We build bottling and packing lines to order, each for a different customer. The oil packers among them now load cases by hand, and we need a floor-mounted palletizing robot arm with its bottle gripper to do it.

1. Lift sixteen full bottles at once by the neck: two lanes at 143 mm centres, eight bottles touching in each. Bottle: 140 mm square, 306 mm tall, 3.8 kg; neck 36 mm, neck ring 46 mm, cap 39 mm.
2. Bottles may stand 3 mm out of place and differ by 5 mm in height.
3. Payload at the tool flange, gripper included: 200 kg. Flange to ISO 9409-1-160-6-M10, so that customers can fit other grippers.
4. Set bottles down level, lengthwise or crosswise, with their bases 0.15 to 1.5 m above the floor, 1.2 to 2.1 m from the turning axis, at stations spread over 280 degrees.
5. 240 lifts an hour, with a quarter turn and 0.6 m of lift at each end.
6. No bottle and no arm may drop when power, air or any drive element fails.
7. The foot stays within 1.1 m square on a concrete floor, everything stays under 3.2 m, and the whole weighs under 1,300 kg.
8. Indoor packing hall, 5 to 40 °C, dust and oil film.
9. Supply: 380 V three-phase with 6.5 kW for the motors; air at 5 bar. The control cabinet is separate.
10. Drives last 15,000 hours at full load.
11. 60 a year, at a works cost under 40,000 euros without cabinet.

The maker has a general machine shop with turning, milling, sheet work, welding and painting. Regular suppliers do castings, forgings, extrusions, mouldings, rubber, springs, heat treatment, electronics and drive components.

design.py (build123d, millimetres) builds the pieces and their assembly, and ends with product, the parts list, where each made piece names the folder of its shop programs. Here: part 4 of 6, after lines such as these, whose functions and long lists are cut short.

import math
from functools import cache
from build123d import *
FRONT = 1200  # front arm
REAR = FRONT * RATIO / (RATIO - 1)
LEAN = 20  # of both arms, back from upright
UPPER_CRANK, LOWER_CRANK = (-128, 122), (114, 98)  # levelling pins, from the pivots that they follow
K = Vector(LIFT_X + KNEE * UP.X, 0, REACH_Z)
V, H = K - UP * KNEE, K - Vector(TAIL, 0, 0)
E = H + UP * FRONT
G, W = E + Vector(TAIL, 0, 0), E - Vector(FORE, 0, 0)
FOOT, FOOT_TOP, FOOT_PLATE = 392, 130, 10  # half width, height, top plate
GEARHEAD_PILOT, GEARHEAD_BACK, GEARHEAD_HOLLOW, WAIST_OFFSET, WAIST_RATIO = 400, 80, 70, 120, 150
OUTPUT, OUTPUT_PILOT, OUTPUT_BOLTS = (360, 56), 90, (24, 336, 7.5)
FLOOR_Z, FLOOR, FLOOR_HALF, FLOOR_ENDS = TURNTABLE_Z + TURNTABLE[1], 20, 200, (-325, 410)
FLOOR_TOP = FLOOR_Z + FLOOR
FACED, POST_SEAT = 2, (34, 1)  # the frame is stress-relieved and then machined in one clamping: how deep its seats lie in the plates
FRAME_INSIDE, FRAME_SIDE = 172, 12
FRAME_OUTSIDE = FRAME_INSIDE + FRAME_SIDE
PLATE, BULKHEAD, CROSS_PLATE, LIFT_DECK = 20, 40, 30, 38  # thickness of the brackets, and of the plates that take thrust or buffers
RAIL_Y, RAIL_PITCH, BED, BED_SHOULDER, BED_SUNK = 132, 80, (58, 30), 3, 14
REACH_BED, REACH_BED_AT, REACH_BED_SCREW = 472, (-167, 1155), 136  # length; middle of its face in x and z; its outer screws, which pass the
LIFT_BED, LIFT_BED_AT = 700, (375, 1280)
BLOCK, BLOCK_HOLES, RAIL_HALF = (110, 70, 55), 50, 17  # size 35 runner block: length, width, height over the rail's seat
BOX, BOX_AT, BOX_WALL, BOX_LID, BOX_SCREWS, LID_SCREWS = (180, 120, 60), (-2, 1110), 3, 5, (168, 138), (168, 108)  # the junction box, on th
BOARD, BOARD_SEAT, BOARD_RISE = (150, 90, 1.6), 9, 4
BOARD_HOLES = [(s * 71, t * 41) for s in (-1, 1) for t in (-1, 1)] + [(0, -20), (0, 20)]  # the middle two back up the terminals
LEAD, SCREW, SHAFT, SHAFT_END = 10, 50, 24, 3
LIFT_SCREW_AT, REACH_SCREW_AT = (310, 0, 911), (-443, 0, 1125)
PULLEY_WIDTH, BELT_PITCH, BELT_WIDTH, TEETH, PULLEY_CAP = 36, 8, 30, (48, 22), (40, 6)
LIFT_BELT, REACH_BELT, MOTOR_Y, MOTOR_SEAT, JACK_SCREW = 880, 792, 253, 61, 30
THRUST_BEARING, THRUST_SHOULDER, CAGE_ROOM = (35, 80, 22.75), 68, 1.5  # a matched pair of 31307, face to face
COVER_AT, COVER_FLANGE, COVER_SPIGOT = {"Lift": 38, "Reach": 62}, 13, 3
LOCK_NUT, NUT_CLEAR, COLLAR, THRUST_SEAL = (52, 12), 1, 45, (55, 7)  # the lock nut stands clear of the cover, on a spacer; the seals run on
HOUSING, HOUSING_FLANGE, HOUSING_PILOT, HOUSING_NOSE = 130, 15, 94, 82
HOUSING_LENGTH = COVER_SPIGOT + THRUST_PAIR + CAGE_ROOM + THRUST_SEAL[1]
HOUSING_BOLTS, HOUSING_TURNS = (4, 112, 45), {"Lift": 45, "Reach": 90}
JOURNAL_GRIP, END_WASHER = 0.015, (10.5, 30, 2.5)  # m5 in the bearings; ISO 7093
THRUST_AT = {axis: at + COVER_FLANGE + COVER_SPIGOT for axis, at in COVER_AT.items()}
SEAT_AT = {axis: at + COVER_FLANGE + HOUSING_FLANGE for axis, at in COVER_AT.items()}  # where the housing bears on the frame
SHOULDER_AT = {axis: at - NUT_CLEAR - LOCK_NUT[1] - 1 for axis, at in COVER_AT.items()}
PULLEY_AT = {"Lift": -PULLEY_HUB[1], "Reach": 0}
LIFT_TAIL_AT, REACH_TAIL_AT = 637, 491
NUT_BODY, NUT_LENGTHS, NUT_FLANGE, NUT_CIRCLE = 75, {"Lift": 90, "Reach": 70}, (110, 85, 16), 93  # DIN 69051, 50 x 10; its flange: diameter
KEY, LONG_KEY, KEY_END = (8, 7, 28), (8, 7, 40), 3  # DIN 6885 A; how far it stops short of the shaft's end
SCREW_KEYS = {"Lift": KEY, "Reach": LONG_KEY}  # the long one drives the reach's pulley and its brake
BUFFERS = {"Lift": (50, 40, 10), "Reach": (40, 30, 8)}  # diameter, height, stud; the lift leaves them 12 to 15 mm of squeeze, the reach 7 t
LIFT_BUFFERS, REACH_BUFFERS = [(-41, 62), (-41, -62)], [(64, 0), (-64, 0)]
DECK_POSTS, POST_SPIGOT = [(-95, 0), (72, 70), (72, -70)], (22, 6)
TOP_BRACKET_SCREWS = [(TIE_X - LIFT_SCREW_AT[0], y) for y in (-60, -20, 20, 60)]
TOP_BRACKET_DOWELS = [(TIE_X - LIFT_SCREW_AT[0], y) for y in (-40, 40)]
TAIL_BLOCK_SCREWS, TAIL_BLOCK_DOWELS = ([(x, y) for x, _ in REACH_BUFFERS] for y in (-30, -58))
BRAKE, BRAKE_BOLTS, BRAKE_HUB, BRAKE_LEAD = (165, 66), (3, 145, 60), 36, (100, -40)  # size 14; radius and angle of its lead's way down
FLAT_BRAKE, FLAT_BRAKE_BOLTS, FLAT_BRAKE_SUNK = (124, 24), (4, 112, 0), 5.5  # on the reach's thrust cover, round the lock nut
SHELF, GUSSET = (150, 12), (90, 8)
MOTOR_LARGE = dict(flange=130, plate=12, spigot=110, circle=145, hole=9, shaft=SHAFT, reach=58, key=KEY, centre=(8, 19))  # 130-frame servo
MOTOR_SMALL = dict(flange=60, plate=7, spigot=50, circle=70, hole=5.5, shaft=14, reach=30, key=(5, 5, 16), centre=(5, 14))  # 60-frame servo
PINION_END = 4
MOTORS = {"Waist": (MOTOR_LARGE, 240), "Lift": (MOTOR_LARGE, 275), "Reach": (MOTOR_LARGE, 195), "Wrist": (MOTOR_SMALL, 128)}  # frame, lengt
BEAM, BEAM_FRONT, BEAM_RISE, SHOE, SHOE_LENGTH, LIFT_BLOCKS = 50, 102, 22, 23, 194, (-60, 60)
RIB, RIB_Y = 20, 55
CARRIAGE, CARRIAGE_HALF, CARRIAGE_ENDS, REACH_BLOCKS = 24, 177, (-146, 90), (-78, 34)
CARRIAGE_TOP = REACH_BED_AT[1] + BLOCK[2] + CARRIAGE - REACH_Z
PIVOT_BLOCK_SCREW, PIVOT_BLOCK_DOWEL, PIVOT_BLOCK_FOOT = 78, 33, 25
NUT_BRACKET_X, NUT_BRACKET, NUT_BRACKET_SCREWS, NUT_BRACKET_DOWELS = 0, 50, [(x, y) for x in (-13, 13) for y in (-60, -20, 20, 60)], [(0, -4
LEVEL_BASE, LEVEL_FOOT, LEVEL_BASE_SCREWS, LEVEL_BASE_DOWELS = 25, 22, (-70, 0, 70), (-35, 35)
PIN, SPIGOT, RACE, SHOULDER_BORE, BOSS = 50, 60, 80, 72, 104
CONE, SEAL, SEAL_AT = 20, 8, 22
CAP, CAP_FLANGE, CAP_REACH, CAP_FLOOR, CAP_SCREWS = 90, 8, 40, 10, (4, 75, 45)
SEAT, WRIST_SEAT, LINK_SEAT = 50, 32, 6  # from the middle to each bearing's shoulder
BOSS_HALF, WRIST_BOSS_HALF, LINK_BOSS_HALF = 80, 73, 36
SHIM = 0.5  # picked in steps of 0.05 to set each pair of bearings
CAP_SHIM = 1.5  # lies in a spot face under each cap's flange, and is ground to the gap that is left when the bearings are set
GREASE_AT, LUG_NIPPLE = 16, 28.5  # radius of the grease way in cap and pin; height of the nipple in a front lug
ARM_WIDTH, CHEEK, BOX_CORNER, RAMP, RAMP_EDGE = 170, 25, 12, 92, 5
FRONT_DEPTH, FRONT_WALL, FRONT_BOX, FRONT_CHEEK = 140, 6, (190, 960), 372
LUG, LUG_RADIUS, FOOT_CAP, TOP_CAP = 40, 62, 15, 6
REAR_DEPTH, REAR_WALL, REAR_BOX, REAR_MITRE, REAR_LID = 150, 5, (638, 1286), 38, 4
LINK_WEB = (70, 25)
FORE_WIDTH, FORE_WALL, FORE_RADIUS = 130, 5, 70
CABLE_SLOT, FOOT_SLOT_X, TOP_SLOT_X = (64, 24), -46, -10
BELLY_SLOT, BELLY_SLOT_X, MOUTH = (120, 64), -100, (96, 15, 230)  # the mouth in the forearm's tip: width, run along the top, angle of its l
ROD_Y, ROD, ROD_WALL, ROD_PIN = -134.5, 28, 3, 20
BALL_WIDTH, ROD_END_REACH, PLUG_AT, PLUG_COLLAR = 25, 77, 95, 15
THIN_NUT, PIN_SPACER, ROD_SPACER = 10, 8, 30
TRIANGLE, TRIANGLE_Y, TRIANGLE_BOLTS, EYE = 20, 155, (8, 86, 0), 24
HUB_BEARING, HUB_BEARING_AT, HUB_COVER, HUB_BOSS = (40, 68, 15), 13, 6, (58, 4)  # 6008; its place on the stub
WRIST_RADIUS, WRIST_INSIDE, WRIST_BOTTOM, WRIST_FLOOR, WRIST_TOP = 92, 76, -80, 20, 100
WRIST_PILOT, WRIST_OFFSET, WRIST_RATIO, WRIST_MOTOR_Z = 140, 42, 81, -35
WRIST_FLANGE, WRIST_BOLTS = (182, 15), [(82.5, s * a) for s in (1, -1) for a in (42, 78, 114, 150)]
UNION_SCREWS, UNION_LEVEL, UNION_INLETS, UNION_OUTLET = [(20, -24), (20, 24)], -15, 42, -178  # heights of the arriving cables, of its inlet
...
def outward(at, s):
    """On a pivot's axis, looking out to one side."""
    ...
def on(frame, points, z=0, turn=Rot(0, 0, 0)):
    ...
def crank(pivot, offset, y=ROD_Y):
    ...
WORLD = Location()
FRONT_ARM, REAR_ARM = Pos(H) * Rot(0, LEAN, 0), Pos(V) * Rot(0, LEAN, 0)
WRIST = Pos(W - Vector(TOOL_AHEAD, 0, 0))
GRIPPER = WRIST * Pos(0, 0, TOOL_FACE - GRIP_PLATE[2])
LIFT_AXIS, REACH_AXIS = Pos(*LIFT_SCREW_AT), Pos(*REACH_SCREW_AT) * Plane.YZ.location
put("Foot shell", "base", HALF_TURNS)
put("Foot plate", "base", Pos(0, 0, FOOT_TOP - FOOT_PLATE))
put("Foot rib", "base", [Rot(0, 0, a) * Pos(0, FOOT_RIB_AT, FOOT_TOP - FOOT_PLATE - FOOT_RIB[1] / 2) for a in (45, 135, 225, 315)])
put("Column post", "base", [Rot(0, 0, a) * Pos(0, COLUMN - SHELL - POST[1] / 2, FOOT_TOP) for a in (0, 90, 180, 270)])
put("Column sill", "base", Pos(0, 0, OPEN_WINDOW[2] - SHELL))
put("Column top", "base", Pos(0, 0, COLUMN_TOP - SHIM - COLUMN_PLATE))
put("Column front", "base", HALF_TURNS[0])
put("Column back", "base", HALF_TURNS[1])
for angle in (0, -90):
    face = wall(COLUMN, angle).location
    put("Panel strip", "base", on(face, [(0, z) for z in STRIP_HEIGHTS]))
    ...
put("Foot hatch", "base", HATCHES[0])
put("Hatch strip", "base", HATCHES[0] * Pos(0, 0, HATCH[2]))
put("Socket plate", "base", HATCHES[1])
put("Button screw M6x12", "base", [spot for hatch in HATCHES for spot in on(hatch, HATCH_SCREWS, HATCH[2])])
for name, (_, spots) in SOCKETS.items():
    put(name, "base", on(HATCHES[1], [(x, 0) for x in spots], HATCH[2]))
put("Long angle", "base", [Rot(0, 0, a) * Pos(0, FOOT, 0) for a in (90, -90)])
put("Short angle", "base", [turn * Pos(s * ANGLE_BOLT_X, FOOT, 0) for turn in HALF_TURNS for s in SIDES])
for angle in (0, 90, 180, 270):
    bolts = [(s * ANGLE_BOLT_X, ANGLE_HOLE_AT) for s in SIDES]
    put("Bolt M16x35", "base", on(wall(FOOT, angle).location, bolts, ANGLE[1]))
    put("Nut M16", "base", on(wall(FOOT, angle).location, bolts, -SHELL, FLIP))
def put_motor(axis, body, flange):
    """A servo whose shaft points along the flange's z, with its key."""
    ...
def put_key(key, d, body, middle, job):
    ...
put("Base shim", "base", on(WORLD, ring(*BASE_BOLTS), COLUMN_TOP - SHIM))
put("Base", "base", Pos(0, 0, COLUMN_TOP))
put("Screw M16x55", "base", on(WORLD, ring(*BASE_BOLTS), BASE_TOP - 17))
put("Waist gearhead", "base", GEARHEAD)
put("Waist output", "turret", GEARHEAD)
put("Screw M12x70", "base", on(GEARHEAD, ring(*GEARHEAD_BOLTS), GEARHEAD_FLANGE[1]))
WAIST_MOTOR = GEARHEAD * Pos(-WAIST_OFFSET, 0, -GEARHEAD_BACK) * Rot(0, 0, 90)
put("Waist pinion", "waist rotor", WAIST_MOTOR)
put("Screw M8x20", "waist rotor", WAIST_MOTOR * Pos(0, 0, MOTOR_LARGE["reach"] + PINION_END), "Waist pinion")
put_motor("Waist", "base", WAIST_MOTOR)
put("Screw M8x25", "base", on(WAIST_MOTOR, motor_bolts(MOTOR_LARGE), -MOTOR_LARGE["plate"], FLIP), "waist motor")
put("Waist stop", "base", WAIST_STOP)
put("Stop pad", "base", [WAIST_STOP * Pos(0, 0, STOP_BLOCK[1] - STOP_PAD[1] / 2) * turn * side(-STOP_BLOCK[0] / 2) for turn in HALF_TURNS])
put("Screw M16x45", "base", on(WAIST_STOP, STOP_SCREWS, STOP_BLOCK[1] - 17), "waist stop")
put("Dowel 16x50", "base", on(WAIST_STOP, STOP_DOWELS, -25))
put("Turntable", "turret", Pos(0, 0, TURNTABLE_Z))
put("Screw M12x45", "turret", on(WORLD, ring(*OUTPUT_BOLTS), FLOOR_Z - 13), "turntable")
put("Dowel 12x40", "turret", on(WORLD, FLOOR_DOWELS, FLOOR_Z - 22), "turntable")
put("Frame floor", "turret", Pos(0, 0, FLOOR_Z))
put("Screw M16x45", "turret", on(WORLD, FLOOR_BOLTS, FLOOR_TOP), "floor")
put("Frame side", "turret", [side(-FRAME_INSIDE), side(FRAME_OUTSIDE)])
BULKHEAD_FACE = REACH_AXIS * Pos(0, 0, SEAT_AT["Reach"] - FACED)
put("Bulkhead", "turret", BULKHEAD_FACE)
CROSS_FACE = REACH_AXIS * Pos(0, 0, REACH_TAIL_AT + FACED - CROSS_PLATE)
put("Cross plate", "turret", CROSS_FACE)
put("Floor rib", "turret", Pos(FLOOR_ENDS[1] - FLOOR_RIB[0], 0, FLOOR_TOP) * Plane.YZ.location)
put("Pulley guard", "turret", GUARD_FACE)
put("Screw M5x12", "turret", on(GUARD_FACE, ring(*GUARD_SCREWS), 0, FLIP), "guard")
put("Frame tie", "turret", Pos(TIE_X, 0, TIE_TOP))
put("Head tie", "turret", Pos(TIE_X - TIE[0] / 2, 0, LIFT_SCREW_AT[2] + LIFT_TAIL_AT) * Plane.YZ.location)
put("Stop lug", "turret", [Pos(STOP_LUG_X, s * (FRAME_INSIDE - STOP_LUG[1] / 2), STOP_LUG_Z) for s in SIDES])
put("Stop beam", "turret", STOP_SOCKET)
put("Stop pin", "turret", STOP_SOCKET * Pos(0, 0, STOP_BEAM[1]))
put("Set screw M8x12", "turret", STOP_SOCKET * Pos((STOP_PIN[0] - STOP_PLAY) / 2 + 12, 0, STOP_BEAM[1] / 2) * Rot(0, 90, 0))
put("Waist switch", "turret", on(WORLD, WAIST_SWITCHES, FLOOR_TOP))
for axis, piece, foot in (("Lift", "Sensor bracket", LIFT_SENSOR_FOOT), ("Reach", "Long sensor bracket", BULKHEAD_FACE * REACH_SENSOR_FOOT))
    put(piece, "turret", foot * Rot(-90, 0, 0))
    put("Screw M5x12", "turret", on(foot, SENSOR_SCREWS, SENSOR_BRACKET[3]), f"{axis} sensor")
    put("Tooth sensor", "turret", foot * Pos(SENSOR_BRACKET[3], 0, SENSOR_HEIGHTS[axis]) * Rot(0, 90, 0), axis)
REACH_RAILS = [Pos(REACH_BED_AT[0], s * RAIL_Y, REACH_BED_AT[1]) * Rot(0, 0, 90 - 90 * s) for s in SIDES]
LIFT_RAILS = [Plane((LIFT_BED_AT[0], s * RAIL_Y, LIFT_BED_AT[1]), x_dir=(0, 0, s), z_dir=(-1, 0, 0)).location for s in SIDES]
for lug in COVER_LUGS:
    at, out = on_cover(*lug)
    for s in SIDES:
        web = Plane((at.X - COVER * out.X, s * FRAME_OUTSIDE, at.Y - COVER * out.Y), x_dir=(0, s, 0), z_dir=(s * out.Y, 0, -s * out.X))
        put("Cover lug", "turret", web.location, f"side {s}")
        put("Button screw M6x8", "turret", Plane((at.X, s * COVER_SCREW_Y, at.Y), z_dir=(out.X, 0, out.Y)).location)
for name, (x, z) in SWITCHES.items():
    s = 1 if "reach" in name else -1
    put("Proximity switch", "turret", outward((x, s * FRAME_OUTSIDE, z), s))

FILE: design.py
BOX_FACE = outward((BOX_AT[0], -FRAME_OUTSIDE, BOX_AT[1]), -1)
BOARD_FACE = BOX_FACE * Pos(0, BOARD_RISE, BOARD_SEAT)
put("Junction box", "turret", BOX_FACE)
put("Screw M5x12", "turret", on(BOX_FACE, grid(*BOX_SCREWS), BOX_WALL), "box")
for name, at in BOX_GLANDS.items():
    put("Cable gland" if name == "trunk" else "Lead gland", "turret", BOX_FACE * BOX_BOTTOM.location * Pos(*at), "box")
put("Junction board", "turret", BOARD_FACE)
put("Screw M3x6", "turret", on(BOARD_FACE, BOARD_HOLES, BOARD[2]))
put("Box lid", "turret", BOX_FACE * Pos(0, 0, BOX[2]))
put("Screw M4x12", "turret", on(BOX_FACE, grid(*LID_SCREWS), BOX[2] + BOX_LID), "lid")

# The two screw drives are alike
LIFT_BEAM = Pos(V) * Pos(0, 0, BEAM_RISE)
LIFT_NUT = LIFT_BEAM * Pos(LIFT_NUT_X, 0, BEAM / 2)
REACH_BRACKET = Pos(H.X + NUT_BRACKET_X - NUT_BRACKET / 2, 0, REACH_SCREW_AT[2]) * Plane.YZ.location
REACH_NUT = REACH_BRACKET * Pos(0, 0, NUT_BRACKET) * Rot(0, 0, -90)  # nipple downward: the grease gun comes through the frame's cable way
MOTOR_FLANGES = {"Waist": WAIST_MOTOR}

for axis, frame, motor_at, shelf_turn, plug_turn, plate, tail, nut, rails, bed, blocks in (
        ("Lift", LIFT_AXIS, LIFT_MOTOR_AT, 0, 180, LIFT_DECK, LIFT_TAIL_AT, LIFT_NUT, LIFT_RAILS, LIFT_BED, [V.Z + BEAM_RISE + z - LIFT_BED_AT[1] for z in LIFT_BLOCKS]),
        ("Reach", REACH_AXIS, REACH_MOTOR_AT, 90, -90, BULKHEAD - FACED, REACH_TAIL_AT, REACH_NUT, REACH_RAILS, REACH_BED, [H.X + x - REACH_BED_AT[0] for x in REACH_BLOCKS])):
    carriage, screw, rotor = (f"{axis.lower()} {body}" for body in ("carriage", "screw", "rotor"))
    for s, rail in zip(SIDES, rails):
        put(f"{axis} bed", "turret", rail)
        put("Screw M12x55", "turret", on(rail * side(FRAME_INSIDE - RAIL_Y - BED[0] + BED_SUNK), bed_screws(bed)), axis)
        put("Dowel 12x40", "turret", on(rail * side(FRAME_OUTSIDE - RAIL_Y), bed_dowels(bed)), f"{axis} beds")
        put(f"{axis} rail", "turret", rail, f"side {s}")
        put(f"{axis} block", carriage, [rail * Pos(s * x, 0) * HALF_TURNS[s * end < 0] for end, x in zip((-1, 1), blocks)], f"side {s}")  # nipples outward
        put("Screw M8x30", "turret", on(rail, rail_holes(bed), 17), f"{axis} rail {s}")
    put(f"{axis} screw", screw, frame)
    put(f"{axis} nut", carriage, nut)
    put("Screw M10x35", carriage, on(nut, NUT_BOLTS, NUT_FLANGE[2]), f"{axis} nut")
    cover = frame * Rot(0, 0, HOUSING_TURNS[axis]) * Pos(0, 0, COVER_AT[axis])
    put("Thrust housing", "turret", cover * Pos(0, 0, COVER_FLANGE), axis)
    put("Thrust cover", "turret", cover, axis)
    put("Thrust seal", "turret", [cover * Pos(0, 0, z) * FLIP for z in (THRUST_SEAL[1], COVER_FLANGE + HOUSING_LENGTH)], axis)
    put("Grease nipple", "turret", cover * COVER_NIPPLE_SEAT.location, axis)
    put("Screw M8x65", "turret", on(cover, ring(*HOUSING_BOLTS), COVER_FLANGE + HOUSING_FLANGE + plate), axis)
    for z in (THRUST_AT[axis] + THRUST_BEARING[2], THRUST_AT[axis]):
        put("Thrust outer ring", "turret", frame * Pos(0, 0, z), axis)
        put("Thrust inner ring", screw, frame * Pos(0, 0, z), axis)
    put("Thrust spacer", screw, frame * Pos(0, 0, COVER_AT[axis] - NUT_CLEAR), axis)
    put("Lock nut", screw, frame * Pos(0, 0, COVER_AT[axis] - NUT_CLEAR - LOCK_NUT[1]), axis)
    put("Tail outer ring", "turret", frame * Pos(0, 0, tail + 2), axis)
    put("Tail inner ring", screw, frame * Pos(0, 0, tail + 2), axis)
    put("End washer", screw, frame * Pos(0, 0, tail_stack(tail, axis == "Lift")), axis)
    put("Screw M10x20", screw, frame * Pos(0, 0, tail_stack(tail, axis == "Lift") + END_WASHER[2]), axis)
    shelf, motor = (frame * Pos(*motor_at) * Rot(0, 0, turn) for turn in (shelf_turn, plug_turn))
    put("Motor shelf", "turret", shelf * Pos(0, 0, MOTOR_SEAT - SHELF[1]), axis)
    put("Shelf gusset", "turret", [shelf * Pos(x, FRAME_OUTSIDE - MOTOR_Y, MOTOR_SEAT) * Plane.YZ.location for x in (-SHELF[0] / 2, SHELF[0] / 2 - GUSSET[1])], axis)
    MOTOR_FLANGES[axis] = motor * Pos(0, 0, MOTOR_SEAT) * FLIP
    put_motor(axis, "turret", MOTOR_FLANGES[axis])
    put("Screw M8x35", "turret", on(motor, motor_bolts(MOTOR_LARGE), MOTOR_SEAT + MOTOR_LARGE["plate"]), f"{axis} motor")
    put("Nyloc nut M8", "turret", on(motor, motor_bolts(MOTOR_LARGE), MOTOR_SEAT - SHELF[1], FLIP), axis)
    jack = shelf * Pos(0, 0, JACK_AT) * Rot(90, 0, 0)
    put("Bolt M8x30", "turret", jack * Pos(0, 0, MOTOR_LARGE["flange"] / 2 + JACK_SCREW), axis)
    put("Nut M8", "turret", jack * Pos(0, 0, MOTOR_Y - FRAME_INSIDE), axis)
    put_key(SCREW_KEYS[axis], SHAFT, screw, frame * Pos(0, 0, key_at(axis)), f"{axis} screw")
    for pulley, body, shaft, end, job in (("Dished pulley" if axis == "Lift" else "Screw pulley", screw, frame, PULLEY_AT[axis], f"{axis} screw"), ("Motor pulley", rotor, motor, 0, f"{axis} motor")):
        put(pulley, body, shaft, axis)
        if pulley != "Dished pulley":
            put("Set screw M6x8", body, shaft * Pos(SHAFT / 2 + KEY[1] - key_depth(KEY) + 8, 0, PULLEY_WIDTH / 2) * Rot(0, 90, 0), job)
        if axis == "Lift":
            put("Pulley cap", body, shaft * Pos(0, 0, end), job)
            put("Countersunk screw M8x25", body, shaft * Pos(0, 0, end - PULLEY_CAP[1]) * FLIP, job)
    put(f"{axis} belt", "turret", frame)
DECK_TOP = SEAT_AT["Lift"] + LIFT_DECK
put("Lift buffer", "turret", on(LIFT_AXIS, LIFT_BUFFERS, DECK_TOP), "head")
put("Lift buffer", "turret", [lug * FLIP for lug in places("Stop lug")], "tail")
put("Slide buffer", "turret", on(BULKHEAD_FACE, REACH_BUFFERS, BULKHEAD), "head")
put("Slide buffer", "turret", on(CROSS_FACE, REACH_BUFFERS, 0, FLIP), "tail")
put("Deck post", "turret", on(WORLD, FLOOR_POSTS, FLOOR_TOP - POST_SEAT[1]))
put("Lift deck", "turret", LIFT_AXIS * Pos(0, 0, SEAT_AT["Lift"]))
put("Screw M16x130", "turret", on(LIFT_AXIS, DECK_POSTS, DECK_TOP))
put("Top bracket", "turret", LIFT_AXIS * Pos(0, 0, LIFT_TAIL_AT))
put("Screw M10x40", "turret", on(LIFT_AXIS, TOP_BRACKET_SCREWS, LIFT_TAIL_AT + PLATE))
put("Dowel 8x40", "turret", on(LIFT_AXIS, TOP_BRACKET_DOWELS, LIFT_TAIL_AT - PLATE), "top bracket")
BRAKE_SEAT = LIFT_AXIS * Pos(0, 0, LIFT_TAIL_AT + PLATE)
put("Brake body", "turret", BRAKE_SEAT)
put("Brake disc", "lift screw", BRAKE_SEAT)
put_key(KEY, SHAFT, "lift screw", BRAKE_SEAT * Pos(0, 0, 19), "brake")
put("Screw M8x80", "turret", on(BRAKE_SEAT, ring(*BRAKE_BOLTS), BRAKE[1]))
FLAT_BRAKE_SEAT = REACH_AXIS * Pos(0, 0, COVER_AT["Reach"]) * FLIP
put("Flat brake body", "turret", FLAT_BRAKE_SEAT)
put("Flat brake disc", "reach screw", FLAT_BRAKE_SEAT)
put("Screw M5x30", "turret", on(FLAT_BRAKE_SEAT, ring(*FLAT_BRAKE_BOLTS), FLAT_BRAKE[1] - FLAT_BRAKE_SUNK), "brake")
put("Tail block", "turret", REACH_AXIS * Pos(0, 0, REACH_TAIL_AT))
put("Screw M10x30", "turret", on(REACH_AXIS, TAIL_BLOCK_SCREWS, REACH_TAIL_AT + PLATE - 11), "tail block")
put("Dowel 8x40", "turret", on(REACH_AXIS, TAIL_BLOCK_DOWELS, REACH_TAIL_AT - PLATE), "tail block")

# Carriages
put("Lift beam", "lift carriage", LIFT_BEAM * Pos(0, 0, -BEAM / 2))
put("Lift rib", "lift carriage", [Pos(V) * side(y) for y in (-RIB_Y, RIB_Y + RIB)])
SHOES = [LIFT_BEAM * Pos(SHOE_X, s * RAIL_Y, 0) * Plane.YZ.location for s in SIDES]
put("Lift shoe", "lift carriage", SHOES)
put("Screw M8x25", "lift carriage", [spot for shoe in SHOES for spot in on(shoe, SHOE_SCREWS, 9, FLIP)], "shoes")
put("Reach plate", "reach carriage", Pos(H) * Pos(0, 0, CARRIAGE_TOP - CARRIAGE))
put("Screw M8x25", "reach carriage", on(Pos(H), CARRIAGE_SCREWS, CARRIAGE_TOP - 9), "reach plate")
put("Nut bracket", "reach carriage", REACH_BRACKET)
put("Screw M10x30", "reach carriage", on(Pos(H), BRACKET_SCREWS, CARRIAGE_TOP - 11), "nut bracket")
put("Dowel 12x40", "reach carriage", on(Pos(H), BRACKET_DOWELS, CARRIAGE_TOP - CARRIAGE - 19), "nut bracket")
put("Pivot block", "reach carriage", [Pos(H) * turn * side(-ARM_WIDTH / 2) for turn in HALF_TURNS])
put("Screw M12x45", "reach carriage", on(Pos(H), PIVOT_BLOCK_SCREWS, CARRIAGE_TOP + PIVOT_BLOCK_FOOT), "pivot blocks")
put("Dowel 10x30", "reach carriage", on(Pos(H), PIVOT_BLOCK_DOWELS, CARRIAGE_TOP - 15), "pivot blocks")
put("Levelling base", "reach carriage", Pos(H) * side(LEVEL_BASE_Y))
put("Levelling foot", "reach carriage", Pos(H) * Pos(0, 0, CARRIAGE_TOP))
put("Screw M12x45", "reach carriage", on(Pos(H), LEVEL_SCREWS, CARRIAGE_TOP + LEVEL_FOOT), "levelling base")
put("Dowel 12x40", "reach carriage", on(Pos(H), LEVEL_DOWELS, CARRIAGE_TOP - 20), "levelling base")

# Arms
put("Front box", "front arm", FRONT_ARM)
put("Front foot cap", "front arm", FRONT_ARM * Pos(0, 0, FRONT_BOX[0] - FOOT_CAP))
put("Front top cap", "front arm", FRONT_ARM * Pos(0, 0, FRONT_BOX[1]))
for piece, turn in zip(("Front lug", "Notched lug"), HALF_TURNS):
    put(piece, "front arm", FRONT_ARM * turn * side(LUG - BOSS_HALF))
put("Front cheek", "front arm", [FRONT_ARM * Pos(0, 0, FRONT) * turn * side(-ARM_WIDTH / 2) * HALF_TURNS[1] for turn in HALF_TURNS])
put("Rear box", "rear arm", REAR_ARM)
put("Rear foot cap", "rear arm", REAR_ARM * Pos(0, 0, REAR_BOX[0] + 3))
put("Rear top cap", "rear arm", REAR_ARM * REAR_BOX_END.location)
put("Rear foot cheek", "rear arm", [REAR_ARM * turn * side(-ARM_WIDTH / 2) for turn in HALF_TURNS])
put("Rear head cheek", "rear arm", [REAR_ARM * Pos(0, 0, REAR) * turn * side(-ARM_WIDTH / 2) * HALF_TURNS[1] for turn in HALF_TURNS])
put("Link web", "link", Pos(H) * side(LINK_WEB[1] / 2))
put("Link boss", "link", outward(H, 1))
put("Forearm side", "forearm", [Pos(E) * side(y) for y in (-FORE_INSIDE / 2, FORE_WIDTH / 2)])
put("Forearm wrap", "forearm", Pos(E) * side(0))
put("Forearm belly", "forearm", Pos(E) * Pos(0, 0, -FORE_RADIUS))
put("Wrist boss", "forearm", outward(W, 1))

# Pivots: place, bearing seat, the body that holds the pin, the body that holds the cups, and how its fork is turned
PIVOTS = {"V": (V, SEAT, "rear arm", "lift carriage", LEAN), "K": (K, SEAT, "rear arm", "link", LEAN), "H": (H, SEAT, "reach carriage", "front arm", 0),
          "E": (E, SEAT, "front arm", "forearm", LEAN), "G": (G, SEAT, "rear arm", "forearm", LEAN), "W": (W, WRIST_SEAT, "wrist", "forearm", 0)}


def put_bearings(at, seat, pin_body, cup_body, job):
    for s in SIDES:
        put("Taper cup", cup_body, outward(at, s) * Pos(0, 0, seat), job)
        put("Taper cone", pin_body, outward(at, s) * Pos(0, 0, seat), job)
        put("Shaft seal", cup_body, outward(at, s) * Pos(0, 0, seat + SEAL_AT), job)


for job, (at, seat, fork, eye, lean) in PIVOTS.items():
    put_bearings(at, seat, fork, eye, job)
    put("Wrist pin" if job == "W" else "Pivot pin", fork, outward(at, 1), job)
    if job in "VKEG":
        put("Pivot boss", eye, outward(at, 1), job)
    for s in SIDES:
        cap = Pos(at) * Rot(0, lean, 0) * outward((0, 0, 0), s) * Pos(0, 0, seat + CONE + CAP_REACH)
        put("Pin shim", fork, outward(at, s) * Pos(0, 0, pin_half(seat)), job)
        put("Cap shim", fork, cap * Pos(0, 0, -CAP_SHIM), job)
        put("Countersunk screw M5x20", fork, on(cap, ring(*CAP_SCREWS), CAP_FLANGE), job)
        if (job, s) == ("E", -1):
            put("Elbow stub", fork, cap)
            continue
        greased = s == 1 and job != "H"
        put("Greasing cap" if greased else "Pivot cap", fork, cap, job)
        put("Screw M12x30", fork, cap * Pos(0, 0, CAP_SCREW_SEAT), job)
        if greased:
            put("Grease nipple", fork, cap * Pos(GREASE_AT, 0, CAP_FLANGE), job)
put_bearings(H, LINK_SEAT, "reach carriage", "link", "link")
put("Foot spacer", "reach carriage", [outward(H, s) * Pos(0, 0, LINK_SEAT + CONE) for s in SIDES])
put("Spacer shim", "reach carriage", [outward(H, s) * Pos(0, 0, SEAT - SHIM) for s in SIDES])
put("Lug seal", "front arm", [outward(H, s) * Pos(0, 0, BOSS_HALF - LUG + SEAL) * FLIP for s in SIDES])
put("Grease nipple", "front arm", [lug * side(-LUG_FLAT) * Pos(0, LUG_NIPPLE) for lug in places("Front lug") + places("Notched lug")], "lugs")
put("Grease nipple", "link", Pos(H) * Pos(-BOSS / 2, 0, 0) * Rot(0, -90, 0), "link")

# Levelling linkage
STUB = Pos(E) * side(-CHEEK_FACE)
put("Triangle hub", "triangle", STUB)
for z in (HUB_BEARING_AT, HUB_BEARING_AT + HUB_BEARING[2]):
    put("Hub outer ring", "triangle", STUB * Pos(0, 0, z))
    put("Hub inner ring", "front arm", STUB * Pos(0, 0, z))
put("Stub washer", "front arm", STUB * Pos(0, 0, STUB_END))
put("Screw M12x80", "front arm", STUB * Pos(0, 0, STUB_END + 6))
put("Triangle", "triangle", STUB * Pos(0, 0, HUB_FACE))
put("Hub cover", "triangle", STUB)
put("Bolt M8x45", "triangle", on(STUB, ring(*TRIANGLE_BOLTS), HUB_FACE + TRIANGLE + HUB_COVER))
ROD_ENDS = {"base": (crank(H, LOWER_CRANK), 90 - LEAN, "lower rod", "reach carriage"), "rear": (crank(E, LOWER_CRANK), 270 - LEAN, "lower rod", "triangle"),
            "front": (crank(E, UPPER_CRANK), 180, "upper rod", "triangle"), "wrist": (crank(W, UPPER_CRANK), 0, "upper rod", "wrist")}  # place, way of the rod, its body, the pin's body


def handed(piece, job):
    return f"Left {piece[0].lower()}{piece[1:]}" if job in ("base", "wrist") else piece


for job, (at, way, rod, holder) in ROD_ENDS.items():
    eye = Pos(at) * side(0)
    along = eye * Rot(0, 0, way) * Rot(0, 90, 0)
    put(handed("Rod end", job), rod, eye * Rot(0, 0, way), job)
    put(handed("Rod ball", job), holder, eye, job)
    put(handed("Rod plug", job), rod, along * Pos(0, 0, PLUG_AT), job)
    put(handed("Thin nut M20", job), rod, along * Pos(0, 0, ROD_END_REACH) * Rot(0, 0, 90), f"{job} lock")
    if job in ("base", "front"):
        put(rod.capitalize(), rod, along)
    if job == "wrist":
        put("Rod spacer", holder, eye * Pos(0, 0, -BALL_WIDTH / 2 - ROD_SPACER), job)
        put("Thin nut M20", holder, eye * Pos(0, 0, BALL_WIDTH / 2), job)
        continue
    put("Base pin" if job == "base" else "Triangle pin", holder, eye * Pos(0, 0, -BALL_WIDTH / 2), job)
    put("Pin spacer", holder, eye * Pos(0, 0, BALL_WIDTH / 2), job)
    put("Thin nut M20", holder, eye * Pos(0, 0, BALL_WIDTH / 2 + PIN_SPACER + (LEVEL_BASE if job == "base" else TRIANGLE)), job)

# Wrist
put("Wrist housing", "wrist", WRIST)
put("Wrist cross tube", "wrist", outward(crank(W, UPPER_CRANK, -WRIST_INSIDE), 1))
put("Wrist tie rod", "wrist", outward(crank(W, UPPER_CRANK, WRIST_RADIUS + THIN_NUT + 3), -1))
put("Thin nut M20", "wrist", outward(crank(W, UPPER_CRANK, WRIST_RADIUS), 1), "tie rod")
put("Wrist gearhead", "wrist", WRIST)
put("Wrist output", "gripper", WRIST)
put("Screw plug", "wrist", WRIST * WRIST_PLUG_SEAT.location)
put("Screw M8x35", "wrist", on(WRIST, [polar(*p) for p in WRIST_BOLTS], WRIST_RING, FLIP), "wrist")
MOTOR_FLANGES["Wrist"] = WRIST * Pos(-WRIST_OFFSET, 0, WRIST_MOTOR_Z) * Rot(0, 180, 0)
put("Wrist pinion", "wrist rotor", MOTOR_FLANGES["Wrist"])
put("Screw M5x16", "wrist rotor", MOTOR_FLANGES["Wrist"] * Pos(0, 0, MOTOR_SMALL["reach"] + PINION_END), "Wrist pinion")
put_motor("Wrist", "wrist", MOTOR_FLANGES["Wrist"])
put("Screw M5x16", "wrist", on(MOTOR_FLANGES["Wrist"], motor_bolts(MOTOR_SMALL), -MOTOR_SMALL["plate"], FLIP), "wrist motor")
put("Tool flange", "gripper", WRIST * Pos(0, 0, TOOL_FACE))
put("Screw M8x20", "gripper", on(WRIST, ring(*WRIST_OUTPUT_BOLTS), TOOL_FACE + 17, FLIP), "tool flange")
put("Union body", "wrist", WRIST)
put("Union stem", "gripper", WRIST)
put("Screw M5x16", "wrist", on(WRIST, UNION_SCREWS, WRIST_MOTOR_Z + 8), "union")
DRIVER_FACE = WRIST * Pos(0, 0, TOOL_FACE + RECESS_DEPTH - DRIVER)
put("Union driver", "gripper", DRIVER_FACE)
put("Screw M5x12", "gripper", on(DRIVER_FACE, DRIVER_SCREWS, 0, FLIP), "driver")
for body, ports in zip(("wrist", "gripper"), UNION_PORTS.values()):
    for fitting, port in ports.items():
        put(fitting, body, WRIST * port.location, body)

# Covers
put("Near band", "turret", side(0))
put("Far band", "turret", side(0))
for place, y, band in ((SEAM_SCREW, SEAM_Y, "Far band"), (TOP_SCREW, TOP_SCREW_Y, "Far band"), (TOP_SCREW, -TOP_SCREW_Y, "Near band")):
    at, out = on_cover(*place)
    seat = Plane((at.X, y, at.Y), x_dir=(0, 1, 0), z_dir=(out.X, 0, out.Y)).location
    put("Seam tab", "turret", seat * Pos(0, 0, -COVER - SEAM_TAB[1]), band)
    put("Button screw M6x8", "turret", seat)
put("Cover side", "turret", [side(COVER - COVER_HALF), side(COVER_HALF)])
put("Cover belly", "turret", [Pos(0, y, FLOOR_Z) for y in (COVER - COVER_HALF, COVER_HALF - COVER - BELLY)])
for turn in HALF_TURNS:
    vent = Pos(VENT_AT[0], 0, VENT_AT[1]) * turn * side(-COVER_HALF)
    put("Louvre plate", "turret", vent)
    put("Button screw M4x10", "turret", on(vent, grid(*VENT_SCREWS), VENT[2]))
    put("Nyloc nut M4", "turret", on(vent, grid(*VENT_SCREWS), -COVER, FLIP))

# Earth bonds; the paint is masked under their lugs
FOOT_CAP_FACE, TOP_CAP_FACE = FRONT_BOX[0] - FOOT_CAP, FRONT_BOX[1] + TOP_CAP
EARTHS = {"foot": ("base", Pos(*EARTH_AT["foot"], FOOT_TOP - FOOT_PLATE) * FLIP),
          "floor": ("turret", Pos(*EARTH_AT["floor"], FLOOR_TOP) * Rot(0, 0, -90)),
          "wall": ("turret", outward((EARTH_AT["wall"][0], FRAME_OUTSIDE, EARTH_AT["wall"][1]), 1)),
          "foot cap": ("front arm", FRONT_ARM * Pos(*EARTH_AT["foot cap"], FOOT_CAP_FACE) * Rot(0, 0, 90) * FLIP),
          "top cap": ("front arm", FRONT_ARM * Pos(*EARTH_AT["top cap"], TOP_CAP_FACE) * Rot(0, 0, 90)),
          "belly": ("forearm", Pos(E) * Pos(*EARTH_AT["belly"], -FORE_RADIUS) * Rot(0, 0, -90) * FLIP)}
for job, (body, lug) in EARTHS.items():
    put("Earth lug", body, lug, job)
    put("Screw M6x10", body, lug * Pos(0, 0, 1), job)

# Cable guides and clamps
put("Cable gland", "base", on(WORLD, GLANDS, FOOT_TOP), "foot")
GRIP_STEP = GRIP_DISC[1] + GRIP_RUBBER[2] - GRIP_SQUEEZE
for body, z in (("base", FOOT_TOP), ("turret", FLOOR_TOP)):
    put("Cable grip", body, [Pos(0, 0, z), Pos(0, 0, z + GRIP_STEP)], body)
    put("Grip rubber", body, Pos(0, 0, z + GRIP_DISC[1] - GRIP_SQUEEZE / 2), body)
    put("Screw M5x30", body, on(WORLD, GRIP_DISC_SCREWS, z + GRIP_STEP + GRIP_DISC[1]), body)
CHAIN_MIDDLE = Pos(H) * Pos(CHAIN_BEND, CHAIN_Y, OVER - CHAIN_RADIUS)
UNDER = H.Z + OVER - 2 * CHAIN_RADIUS  # of the cables on the ledge
put("Cable ledge", "turret", Pos(0, 0, UNDER - CLAMP_LEVEL - LEDGE))
put("Cable outrigger", "reach carriage", Pos(H))
put("Screw M6x16", "reach carriage", on(Pos(H), OUTRIGGER_SCREWS, CARRIAGE_TOP + LEDGE))
CHAIN_ENDS = {"turret": Pos(CHAIN_FIXED, CHAIN_Y, UNDER), "reach carriage": Pos(H) * Pos(CHAIN_MOVING, CHAIN_Y, OVER)}
for piece, (body, end) in zip(("Chain fixed half", "Chain moving half"), CHAIN_ENDS.items()):
    put(piece, body, CHAIN_MIDDLE)
    put("Screw M5x10", body, on(end, CHAIN_SCREWS, -CHAIN_ROOM[1] / 2))
# In each clamp the cables lie side by side along x, and run along z
CLAMPS = {"ledge": ("turret", CHAIN_ENDS["turret"] * Pos(CHAIN_CLAMP, 0, 0) * Plane.YZ.location),
          "outrigger": ("reach carriage", CHAIN_ENDS["reach carriage"] * Pos(CHAIN_CLAMP, 0, 0) * Plane.YZ.location),
          "pivot": ("reach carriage", Pos(H) * Plane((0, PIVOT_CLAMP_Y, 0), x_dir=(0, 0, 1), z_dir=(0, -1, 0)).location),
          "lug": ("front arm", FRONT_ARM * Plane((FOOT_SLOT_X, BOSS_HALF - CLAMP[1] / 2, LUG_CLAMP_AT), x_dir=(0, 0, 1), z_dir=(0, -1, 0)).location),
          "top": ("front arm", FRONT_ARM * Pos(TOP_SLOT_X, 0, TOP_CAP_FACE + TOP_CLAMP_AT) * Rot(0, 0, 90))}
UPRIGHT = Rot(-90, 0, 0)
for job, (body, clamp) in CLAMPS.items():
    put("Cable clamp", body, clamp, job)
    put("Clamp cap", body, clamp, job)
    put("Screw M5x30", body, on(clamp * UPRIGHT, CLAMP_SCREWS, CLAMP_CAP), job)
put("Clamp lug", "front arm", CLAMPS["top"][1] * Pos(0, -CLAMP_LEVEL, 0) * Rot(90, 0, 0))
BELLY_GUIDE = Pos(E) * Pos(BELLY_SLOT_X, 0, -FORE_RADIUS - GUIDE[2])
put("Cable guide", "forearm", BELLY_GUIDE)
put("Screw M5x12", "forearm", on(BELLY_GUIDE, grid(*GUIDE_SCREWS), 0, FLIP), "guide")
WRIST_CLAMP_AT = WRIST * Pos(WRIST_CLAMP_X, 0, UNION_LEVEL) * Plane.YZ.location
put("Wrist clamp", "wrist", WRIST_CLAMP_AT)
put("Wrist clamp cap", "wrist", WRIST_CLAMP_AT)
put("Screw M5x40", "wrist", on(WRIST_CLAMP_AT * UPRIGHT, WRIST_CLAMP_SCREWS, WRIST_CLAMP[1]))

# Gripper
ALONG_Y, ALONG_X = Rot(-90, 0, 0), Rot(0, 90, 0)
put("Pilot ring", "gripper", GRIPPER * Pos(0, 0, GRIP_PLATE[2] - RECESS_DEPTH))
put("Dowel 10x30", "gripper", GRIPPER * Pos(*polar(*TOOL_DOWEL), 6), "tool")
put("Gripper plate", "gripper", GRIPPER)
put("Bolt M10x35", "gripper", [WRIST * Pos(x, y, TOOL_FACE + TOOL_FLANGE[1]) * Rot(0, 0, math.degrees(math.atan2(y, x)) + 90) for x, y in ring(*RIM_BOLTS)])
put("Gripper rail", "gripper", [GRIPPER * turn * Pos(GRIP_RAIL_X, 0, -PROFILE / 2) * ALONG_Y for turn in HALF_TURNS])
put("End cap", "gripper", [GRIPPER * turn * Pos(s * GRIP_RAIL_X, GRIP_FRAME[1] / 2, -PROFILE / 2) * ALONG_Y for turn in HALF_TURNS for s in SIDES])
put("Cross bar", "gripper", [GRIPPER * Pos(0, y, -PROFILE / 2) * ALONG_X for y in CROSS_BARS])
put("Screw M8x50", "gripper", [GRIPPER * turn * Pos(GRIP_RAIL_X + SLOT_SIDE[-1][1], y, -PROFILE / 2) * ALONG_X for turn in HALF_TURNS for y in CROSS_BARS])
put("Screw M8x30", "gripper", on(GRIPPER, GRIP_PLATE_SCREWS, GRIP_PLATE[2]), "gripper")
put("Slot nut", "gripper", on(GRIPPER, GRIP_PLATE_SCREWS))
VALVE_DECK, TANK_DECK = GRIPPER * Pos(0, DECKS[0], 0) * HALF_TURNS[1], GRIPPER * Pos(0, DECKS[1], 0)
for deck in (VALVE_DECK, TANK_DECK):
    put("Deck plate", "gripper", deck)
    put("Screw M8x14", "gripper", on(deck, grid(2 * GRIP_RAIL_X, DECK_SCREW_PITCH), DECK[2]), "decks")
    put("Slot nut", "gripper", on(deck, grid(2 * GRIP_RAIL_X, DECK_SCREW_PITCH)))
put("Valve", "gripper", VALVE_DECK * Pos(0, 0, DECK[2]))
put("Screw M5x12", "gripper", on(VALVE_DECK, UNIT_SCREWS, 0, FLIP), "valve")
put("Reservoir", "gripper", TANK_DECK)
put("Screw M5x12", "gripper", on(TANK_DECK, UNIT_SCREWS, DECK[2]), "reservoir")
SWITCH_FACE = GRIPPER * Pos(-GRIP_FRAME[0] / 2, DECKS[0], -PROFILE / 2) * Rot(0, -90, 0) * HALF_TURNS[1]
put("Pressure switch", "gripper", SWITCH_FACE)
put("Screw M8x14", "gripper", SWITCH_FACE * Pos(0, 0, 4), "switch")
put("Slot nut", "gripper", SWITCH_FACE)
put("Carrier bar", "gripper", on(GRIPPER, [(s * GRIP_RAIL_X, 0) for s in SIDES], -PROFILE - CARRIER_BAR[0]))
HEAD_AT = []
for c, y in enumerate(CARRIERS, 1):
    carrier, job = GRIPPER * Pos(0, y, CARRIER_Z), f"carrier {c}"
    put("Carrier plate", "gripper", carrier, job)
    put("Screw M8x45", "gripper", on(carrier, CARRIER_SCREWS, 0, FLIP), job)
    put("Slot nut", "gripper", on(carrier, CARRIER_SCREWS, CARRIER[2] + CARRIER_BAR[0], FLIP))
    put("Screw M6x20", "gripper", on(carrier, HANGERS, CARRIER[2]), job)
    put("Distributor", "gripper", carrier, job)
    put("Air elbow" if c == 1 else "Air tee", "gripper", carrier * Pos(0, 0, CARRIER[2]), job)  # the elbow ends the line
    HEAD_AT += [carrier * Pos(x, dy, -HANGER[1]) * HALF_TURNS[dy < 0] for x, dy in HEADS]

for n, head in enumerate(HEAD_AT, 1):
    job, hangers = f"head {n}", [(s * HANGER_X, 0) for s in SIDES]
    put("Hanger rod", "gripper", on(head, hangers, -HEAD_FLANGE[2]), job)
    put("Head spring", "gripper", on(head, hangers, BUSH[3]), job)
    put("Washer M8", "gripper", on(head, hangers, -HEAD_FLANGE[2], FLIP), job)
    put("Nyloc nut M8", "gripper", on(head, hangers, -HEAD_FLANGE[2] - WASHER[2], FLIP), job)
    put("Head block", job, head, job)
    put("Hanger bush", job, on(head, hangers), job)
    put("Cylinder barrel", job, head, job)
    put("Cylinder rod", f"piston {n}", head, job)
    put("Knuckle", f"piston {n}", head, job)
    put("Jaw pin", f"piston {n}", head * Pos(0, -25, JAW_PIN_Z) * ALONG_Y, job)
    for letter, turn in zip("ab", HALF_TURNS):
        put("Jaw", f"jaw {n}{letter}", head * turn, job)
        put("Shoulder screw", job, head * turn * Pos(JAW_PIVOT[0], HEAD_FLANGE[1] / 2, JAW_PIVOT[1]) * ALONG_Y, job)
    put("Centring cup", job, head * Pos(0, 0, -HEAD_BODY[1]), job)
    put("Screw M4x12", job, on(head, CUP_SCREWS, CUP_SUNK - HEAD_BODY[1] - CUP_DEPTHS[0], FLIP), job)
    put("Bottle", job, Pos(head.position), job)


# ---------------------------------------------------------------- parts list

S235, S355, C45, CRMO, DC01 = "mild steel S235", "structural steel S355", "steel C45", "alloy steel 42CrMo4", "steel DC01"
ALU, ALU_PROFILE, STAINLESS, STAINLESS_BAR = "aluminium 6061-T6", "aluminium 6063-T6", "stainless steel 304", "stainless steel 303"
ORANGE, BLACK, GREY, FRAME_GREY = "#ad520f paint", "#1d1b19 paint", "#cfcfcf paint", "dark grey paint"
BLACKENED, ZINC, ANODISED = "blackened steel", "zinc steel", "aluminium"

MADE = {
    (S235, GREY): ["Foot shell", "Foot plate", "Foot rib", "Column post", "Column sill", "Column top", "Column front", "Column back", "Panel strip", "Corner strip", "Access panel", "Foot hatch", "Hatch strip", "Socket plate", "Long angle", "Short angle"],
    ("cast iron", BLACK): ["Base"],
    (S355, FRAME_GREY): ["Frame floor", "Floor rib", "Frame side", "Bulkhead", "Cross plate", "Frame tie", "Head tie", "Stop lug", "Stop beam", "Lift bed", "Reach bed", "Motor shelf", "Shelf gusset", "Lift beam", "Lift rib", "Lift shoe", "Link web", "Link boss",
                         "Levelling base", "Levelling foot"],
    (S235, FRAME_GREY): ["Cover lug", "Cable ledge", "Pulley guard"],
    (S235, ZINC): ["Sensor bracket", "Long sensor bracket", "Cable outrigger"],
    (S235, BLACKENED): ["Cap shim"],
    (S235, ORANGE): ["Seam tab", "Clamp lug"],
    (S355, BLACKENED): ["Lift deck", "Top bracket", "Tail block", "Deck post", "Reach plate", "Pivot block", "Nut bracket", "Waist stop", "Stop pin", "Pulley cap"],
    (C45, BLACKENED): ["Thrust housing", "Thrust cover", "Foot spacer", "Pilot ring"],
    (CRMO, BLACKENED): ["Pivot pin", "Wrist pin", "Elbow stub", "Thrust spacer"],
    (CRMO, ZINC): ["Triangle pin", "Base pin", "Wrist tie rod"],
    (S355, ZINC): ["Stub washer"],
    (S355, ORANGE): ["Front box", "Front foot cap", "Front top cap", "Front lug", "Notched lug", "Front cheek", "Rear box", "Rear foot cap", "Rear top cap", "Rear foot cheek", "Rear head cheek", "Triangle", "Lower rod", "Rod spacer", "Pin spacer", "Wrist cross tube"],
    (S355, BLACK): ["Turntable", "Forearm side", "Forearm wrap", "Forearm belly", "Pivot boss", "Wrist boss", "Upper rod", "Rod plug", "Left rod plug"],
    (C45, ORANGE): ["Pivot cap", "Greasing cap", "Triangle hub", "Hub cover", "Tool flange"],
    ("ductile iron", ORANGE): ["Wrist housing"],
    (DC01, ORANGE): ["Near band", "Far band", "Cover side", "Cover belly", "Louvre plate"],
    (ALU, ANODISED): ["Gripper plate", "Carrier bar", "Carrier plate", "Deck plate", "Head block"],
    (ALU_PROFILE, ANODISED): ["Gripper rail", "Cross bar"],
    (STAINLESS, "stainless steel"): ["Jaw", "Head spring", "Union driver"],
    (STAINLESS_BAR, "stainless steel"): ["Hanger rod", "Knuckle"],
    ("acetal (POM)", "black plastic"): ["Cable grip", "Cable clamp", "Clamp cap", "Wrist clamp", "Wrist clamp cap", "Cable guide"],
    ("acetal (POM)", "#d6d6d2 plastic"): ["Centring cup"],
    ("rubber NBR", "black rubber"): ["Grip rubber"],
    ("FR4", "green plastic"): ["Junction board"],
}
STANDARDS = {"Screw": "ISO4762", "Button screw": "ISO7380", "Countersunk screw": "ISO10642", "Bolt": "ISO4017", "Set screw": "ISO4026", "Nut": "ISO4032", "Nyloc nut": "ISO10511", "Washer": "ISO7089", "Dowel": "ISO2338"}


def threads(points, d, z0, z1, pitch=0, male=False):
    return [{"male": male, "d": d, "pitch": pitch or THREADS[d][0], "from": [x, y, z0], "to": [x, y, z1]} for x, y in points]


def bought(name, grams, finish="steel", material="steel", tapped=()):
    return {"bought": name, "finish": finish, "material": material, "grams": grams, **({"threads": list(tapped)} if tapped else {})}


def unit(name, **parts):
    """The parts of one bought unit, each with its grams and what else it needs."""
    return {part.replace("_", " "): bought(name, *rest) for part, rest in parts.items()}


def servo(axis, name, grams):
    reach, (thread, depth) = MOTORS[axis][0]["reach"], MOTORS[axis][0]["centre"]
    return unit(name, **{f"{axis}_motor": (0.7 * grams, "grey paint" if axis == "Wrist" else "black paint"), f"{axis}_encoder": (0.03 * grams, "black plastic", "PA6"),
                         f"{axis}_rotor": (0.27 * grams, "steel", "steel", threads(CENTRE, thread, reach, reach - depth))})


def slide_units(axis, bed, tail, rating, screw_grams, nut_grams):
    tip, start = tail_stack(tail, axis == "Lift") - 0.5, PULLEY_AT[axis] + SHAFT_END
    ends = threads(CENTRE, THRUST_BEARING[0], SHOULDER_AT[axis], COVER_AT[axis] + 2, 1.5, True) + threads(CENTRE, 10, tip, tip - 22) + threads(CENTRE, 8, start, start + 19)
    return {f"{axis} rail": bought(f"linear guide rail size 35, {bed} long", 6.3 * bed),
            f"{axis} block": bought("linear guide runner block size 35, sealed, with grease nipple", 1450, tapped=threads(grid(BLOCK_HOLES, BLOCK_HOLES), 8, BLOCK[2], BLOCK[2] - 13)),
            **unit(f"ball screw 50 x 10 with DIN 69051 flange nut of {rating}, and grease nipple; ends machined for the {axis.lower()} axis", **{f"{axis}_screw": (screw_grams, "steel", "steel", ends), f"{axis}_nut": (nut_grams,)})}


def port_thread(port, d, pitch, depth):
    return {"male": False, "d": d, "pitch": pitch, "from": list(port.origin), "to": list(port.origin - port.z_dir * depth)}


def union_threads(part):
    return [port_thread(port, *UNION_FITTINGS[fitting][:2], PORT_DEPTH) for fitting, port in UNION_PORTS[part].items()]


def union_fitting(piece, name, grams):
    thread, pitch, _, _ = UNION_FITTINGS[piece]
    return {piece: bought(name, grams, "nickel", "brass", threads(CENTRE, thread, 0, 1.5 - PORT_DEPTH, pitch, True))}


def rod_ends(hand, end, ball):
    thread = {"male": False, "d": ROD_PIN, "pitch": 1.5, "from": [ROD_END_REACH, 0, 0], "to": [ROD_END_REACH - 33, 0, 0]}
    return unit(f"rod end bearing ISO 12240-4 K 20, female M20 x 1.5, {hand}-hand", **{end: (290, ZINC, "steel", [thread]), ball: (90,)})


def switch(name, grams, reach):
    return bought(name, grams, "nickel", "brass", threads(CENTRE, 12, 0, -reach, 1, True))


def buffer(axis, grams):
    d, height, stud = BUFFERS[axis]
    return bought(f"polyurethane buffer {d} x {height}, 90 Shore A, on an M{stud} steel stud", grams, "#d9b23a plastic", "TPU", threads(CENTRE, stud, 0, -2 * stud, male=True))


PIECES = {
    **{name: {"folder": name.lower().replace(" ", "_"), "material": material, "finish": finish} for (material, finish), names in MADE.items() for name in names},
    **{name: {"bought": f"{STANDARDS[name.rpartition(' ')[0]]} {name.rpartition(' ')[2]}"} for name in COPIES if name.rpartition(" ")[0] in STANDARDS and name[-1].isdigit()},
    **servo("Waist", "AC servo motor 400 V 2.0 kW, 12.7 N m up to 1500 rpm, 3000 rpm at most, 130 flange, 24 V brake, absolute encoder", 14000),
    **servo("Lift", "AC servo motor 400 V 3.0 kW, 19.1 N m up to 1500 rpm, 3000 rpm at most, 130 flange, 24 V brake, absolute encoder", 18000),
    **servo("Reach", "AC servo motor 400 V 1.5 kW, 7.2 N m up to 2000 rpm, 3000 rpm at most, 130 flange, 24 V brake, absolute encoder", 10000),
    **servo("Wrist", "AC servo motor 400 V 0.5 kW, 1.6 N m, 3000 rpm, 60 flange, 24 V brake, absolute encoder", 2100),
    **unit("hollow cycloidal reducer, size 320C, 150:1, 3136 N m, with main bearing for 20.6 kN m and motor flange",
           Waist_gearhead=(50000, "black paint", "steel", threads(motor_bolts(MOTOR_LARGE, -WAIST_OFFSET), 8, -GEARHEAD_BACK, 18 - GEARHEAD_BACK)),
           Waist_output=(45000, BLACKENED, "steel", threads(ring(*OUTPUT_BOLTS), 12, OUTPUT[1], OUTPUT[1] - 24)), Waist_pinion=(300,)),
    **unit("hollow cycloidal reducer, size 27C, 81:1, 265 N m, with main bearing for 980 N m and motor flange",
           Wrist_gearhead=(6200, "steel", "steel", threads(WRIST_TAPS, 5, WRIST_MOTOR_Z, WRIST_MOTOR_Z - 13)),
           Wrist_output=(2600, "steel", "steel", threads(ring(*WRIST_OUTPUT_BOLTS), 8, WRIST_OUTPUT_Z, WRIST_OUTPUT_Z + 17)), Wrist_pinion=(50,)),
    **unit("rotary union for one G1/8 air line, with four slip rings of 2 A between two M8 sockets",
           Union_body=(380, ANODISED, "aluminium", union_threads("Union body")), Union_stem=(300, "stainless steel", "stainless steel", union_threads("Union stem"))),
    **union_fitting("Union elbow", "push-in swivel elbow G1/8 for 10 mm tube", 25),
    **union_fitting("Union plug", "angled plug M8, four poles, keyed", 12),
    **slide_units("Lift", LIFT_BED, LIFT_TAIL_AT, "six turns, Ca 95 kN", 8600, 2100),
    **slide_units("Reach", REACH_BED, REACH_TAIL_AT, "four turns, Ca 66 kN", 6100, 1750),
    **unit("tapered roller bearing 31307, 35 x 80 x 22.75, of a pair matched face to face", Thrust_outer_ring=(340,), Thrust_inner_ring=(180,)),
    **unit("ball bearing 6008-2RS, 40 x 68 x 15", Hub_outer_ring=(125,), Hub_inner_ring=(70,)),
    **unit("tapered roller bearing 32010 X, 50 x 80 x 20", Taper_cup=(130,), Taper_cone=(250,)),
    **unit("spring-applied brake, size 14, 24 V 50 W, 80 N m", Brake_body=(4400, "black paint"), Brake_disc=(600,)),
    **unit("flat spring-applied brake, 124 x 24, 24 V 20 W, 30 N m", Flat_brake_body=(1350, "black paint"), Flat_brake_disc=(200,)),
    **unit("energy chain, 50 x 21 inside, bend radius 75, with end brackets", Chain_fixed_half=(220, "black plastic", "PA6"), Chain_moving_half=(120, "black plastic", "PA6")),
    **rod_ends("right", "Rod_end", "Rod_ball"),
    **rod_ends("left", "Left_rod_end", "Left_rod_ball"),
    **unit("air cylinder ISO 6432, 25 x 25, single-acting, retracted by a 40 N spring, with push-in fitting",
           Cylinder_barrel=(200, "stainless steel", "stainless steel", threads(CENTRE, 22, 0, -17, 1.5, True)), Cylinder_rod=(70, "chrome", "stainless steel", threads(CENTRE, 10, -26, -46, 1.25, True))),
    **unit("ball bearing 6205-2RS, 25 x 52 x 15", Tail_outer_ring=(85,), Tail_inner_ring=(45,)),
    "Thin nut M20": {"bought": "ISO4035 M20x1.5"},
    "Left thin nut M20": bought("thin nut ISO 8675 M20 x 1.5, left-hand", 36, ZINC, tapped=threads(CENTRE, ROD_PIN, 0, THIN_NUT, 1.5)),
    "End washer": bought("washer ISO 7093 for M10, 10.5 x 30 x 2.5", 12, ZINC),
    "Pin shim": bought("shim ring DIN 988 40 x 50 x 0.5", 3),
    "Spacer shim": bought("shim ring DIN 988 50 x 62 x 0.5", 4),
    "Base shim": bought("steel shim washer 17 x 50 x 0.5, picked to level the base", 7),
    "Shaft seal": bought("rotary shaft seal 60 x 80 x 8, NBR", 35, "black rubber", "rubber NBR"),
    "Lug seal": bought("rotary shaft seal 60 x 72 x 8, NBR", 20, "black rubber", "rubber NBR"),
    "Thrust seal": bought("rotary shaft seal 45 x 55 x 7, NBR", 10, "black rubber", "rubber NBR"),
    "Grease nipple": bought("grease nipple DIN 71412 A M6", 3, ZINC, tapped=threads(CENTRE, 6, 0, -5.5, male=True)),
    "Screw plug": bought("screw plug DIN 906 M10 x 1", 3, BLACKENED, tapped=threads(CENTRE, 10, 0, -8, 1, True)),
    "Lock nut": bought("precision lock nut ZM35, M35 x 1.5, with locking pins", 110, tapped=threads(CENTRE, THRUST_BEARING[0], 0, LOCK_NUT[1], 1.5)),
    **{name: bought(f"timing pulley HTD 8M-30, {teeth} teeth, {flanges}, bore {SHAFT} with keyway", grams, BLACKENED, tapped=[{"male": False, "d": 6, "pitch": 1, "from": [26, 0, PULLEY_WIDTH / 2], "to": [15.3, 0, PULLEY_WIDTH / 2]}])
       for name, teeth, flanges, grams in zip(("Screw pulley", "Motor pulley"), TEETH, ("no flange", "two flanges"), (2800, 520))},
    "Dished pulley": bought(f"timing pulley HTD 8M-30, {TEETH[0]} teeth, one flange, with hub and recess, bore {SHAFT} with keyway", 2800, BLACKENED),
    "Lift belt": bought(f"timing belt HTD {LIFT_BELT}-8M-30", 150, "black rubber", "rubber CR"),
    "Reach belt": bought(f"timing belt HTD {REACH_BELT}-8M-30", 130, "black rubber", "rubber CR"),
    "Key 8x7x28": bought("parallel key DIN 6885 A 8 x 7 x 28", 12),
    "Key 8x7x40": bought("parallel key DIN 6885 A 8 x 7 x 40", 17),
    "Key 5x5x16": bought("parallel key DIN 6885 A 5 x 5 x 16", 3),
    "Lift buffer": buffer("Lift", 125),
    "Slide buffer": buffer("Reach", 80),
    "Stop pad": bought("polyurethane pad 50 x 25 x 8, 92 Shore A", 12, "#d9b23a plastic", "TPU"),
    "Proximity switch": switch("inductive proximity switch M12 x 1, 24 V PNP, 4 mm, with lock nut", 30, SWITCH_REACH),
    "Waist switch": switch("inductive proximity switch M12 x 1, 100 long, 24 V PNP, 4 mm, with lock nut", 55, WAIST_SWITCH_REACH),
    "Tooth sensor": switch("Hall gear-tooth sensor M12 x 1, 24 V PNP, 15 kHz, with lock nut", 30, SWITCH_REACH),
    "Junction box": bought("polycarbonate box 180 x 120 x 60, IP66, tapped for its glands", 330, "light grey plastic", "PC", threads(grid(*LID_SCREWS), 4, BOX[2], BOX[2] - 10) + threads(BOARD_SCREWS, 3, BOARD_SEAT, BOARD_SEAT - 6)
                           + [port_thread(BOX_BOTTOM.shift_origin(BOX_BOTTOM.from_local_coords(at)), gland_size(name), GLAND[1], BOX_BOTTOM_WALL) for name, at in BOX_GLANDS.items()]),
    "Box lid": bought("clear lid 180 x 120 with its foamed-in gasket, IP66", 120, "clear", "PC"),
    "Lead gland": {"bought": "GLAND M12"},
    "Power socket": bought("panel socket M32, 12 poles and earth, 630 V 30 A, keyed", 160, "nickel", "brass", threads(CENTRE, 32, 0, -12, 1.5, True)),
    "Signal socket": bought("panel socket M25, 44 poles, 60 V 3 A, keyed", 90, "nickel", "brass", threads(CENTRE, 25, 0, -12, 1.5, True)),
    "Air union": bought("push-in bulkhead union M20 for 10 mm tube", 60, "nickel", "brass", threads(CENTRE, 20, 0, -12, 1.5, True)),
    "Cable gland": bought("cable gland M20 x 1.5, clamps 6 to 12 mm", 30, "nickel", "brass", threads(CENTRE, GLAND[0], 0, -9, GLAND[1], True)),
    "Earth lug": bought("crimp ring lug M6 for 6 mm2, toothed", 3, ZINC, "copper"),
    "Slot nut": bought("slot nut M8 with spring ball, for slot 10", 14, ZINC, tapped=threads(CENTRE, 8, -1, -10.5)),
    "End cap": bought("end cap 45 x 45 for slot 10 profile", 8, "#9aa0a6 plastic", "PA6"),
    "Hanger bush": bought("flanged plain bearing 12 x 14 x 20, self-lubricating polymer", 2, "#4a4a4a plastic", "PA6"),
    "Shoulder screw": bought("slotted shoulder screw DIN 923 M6 x 4, case-hardened and nickel-plated", 7, "nickel", "steel", threads(CENTRE, 6, 0, -9, male=True)),
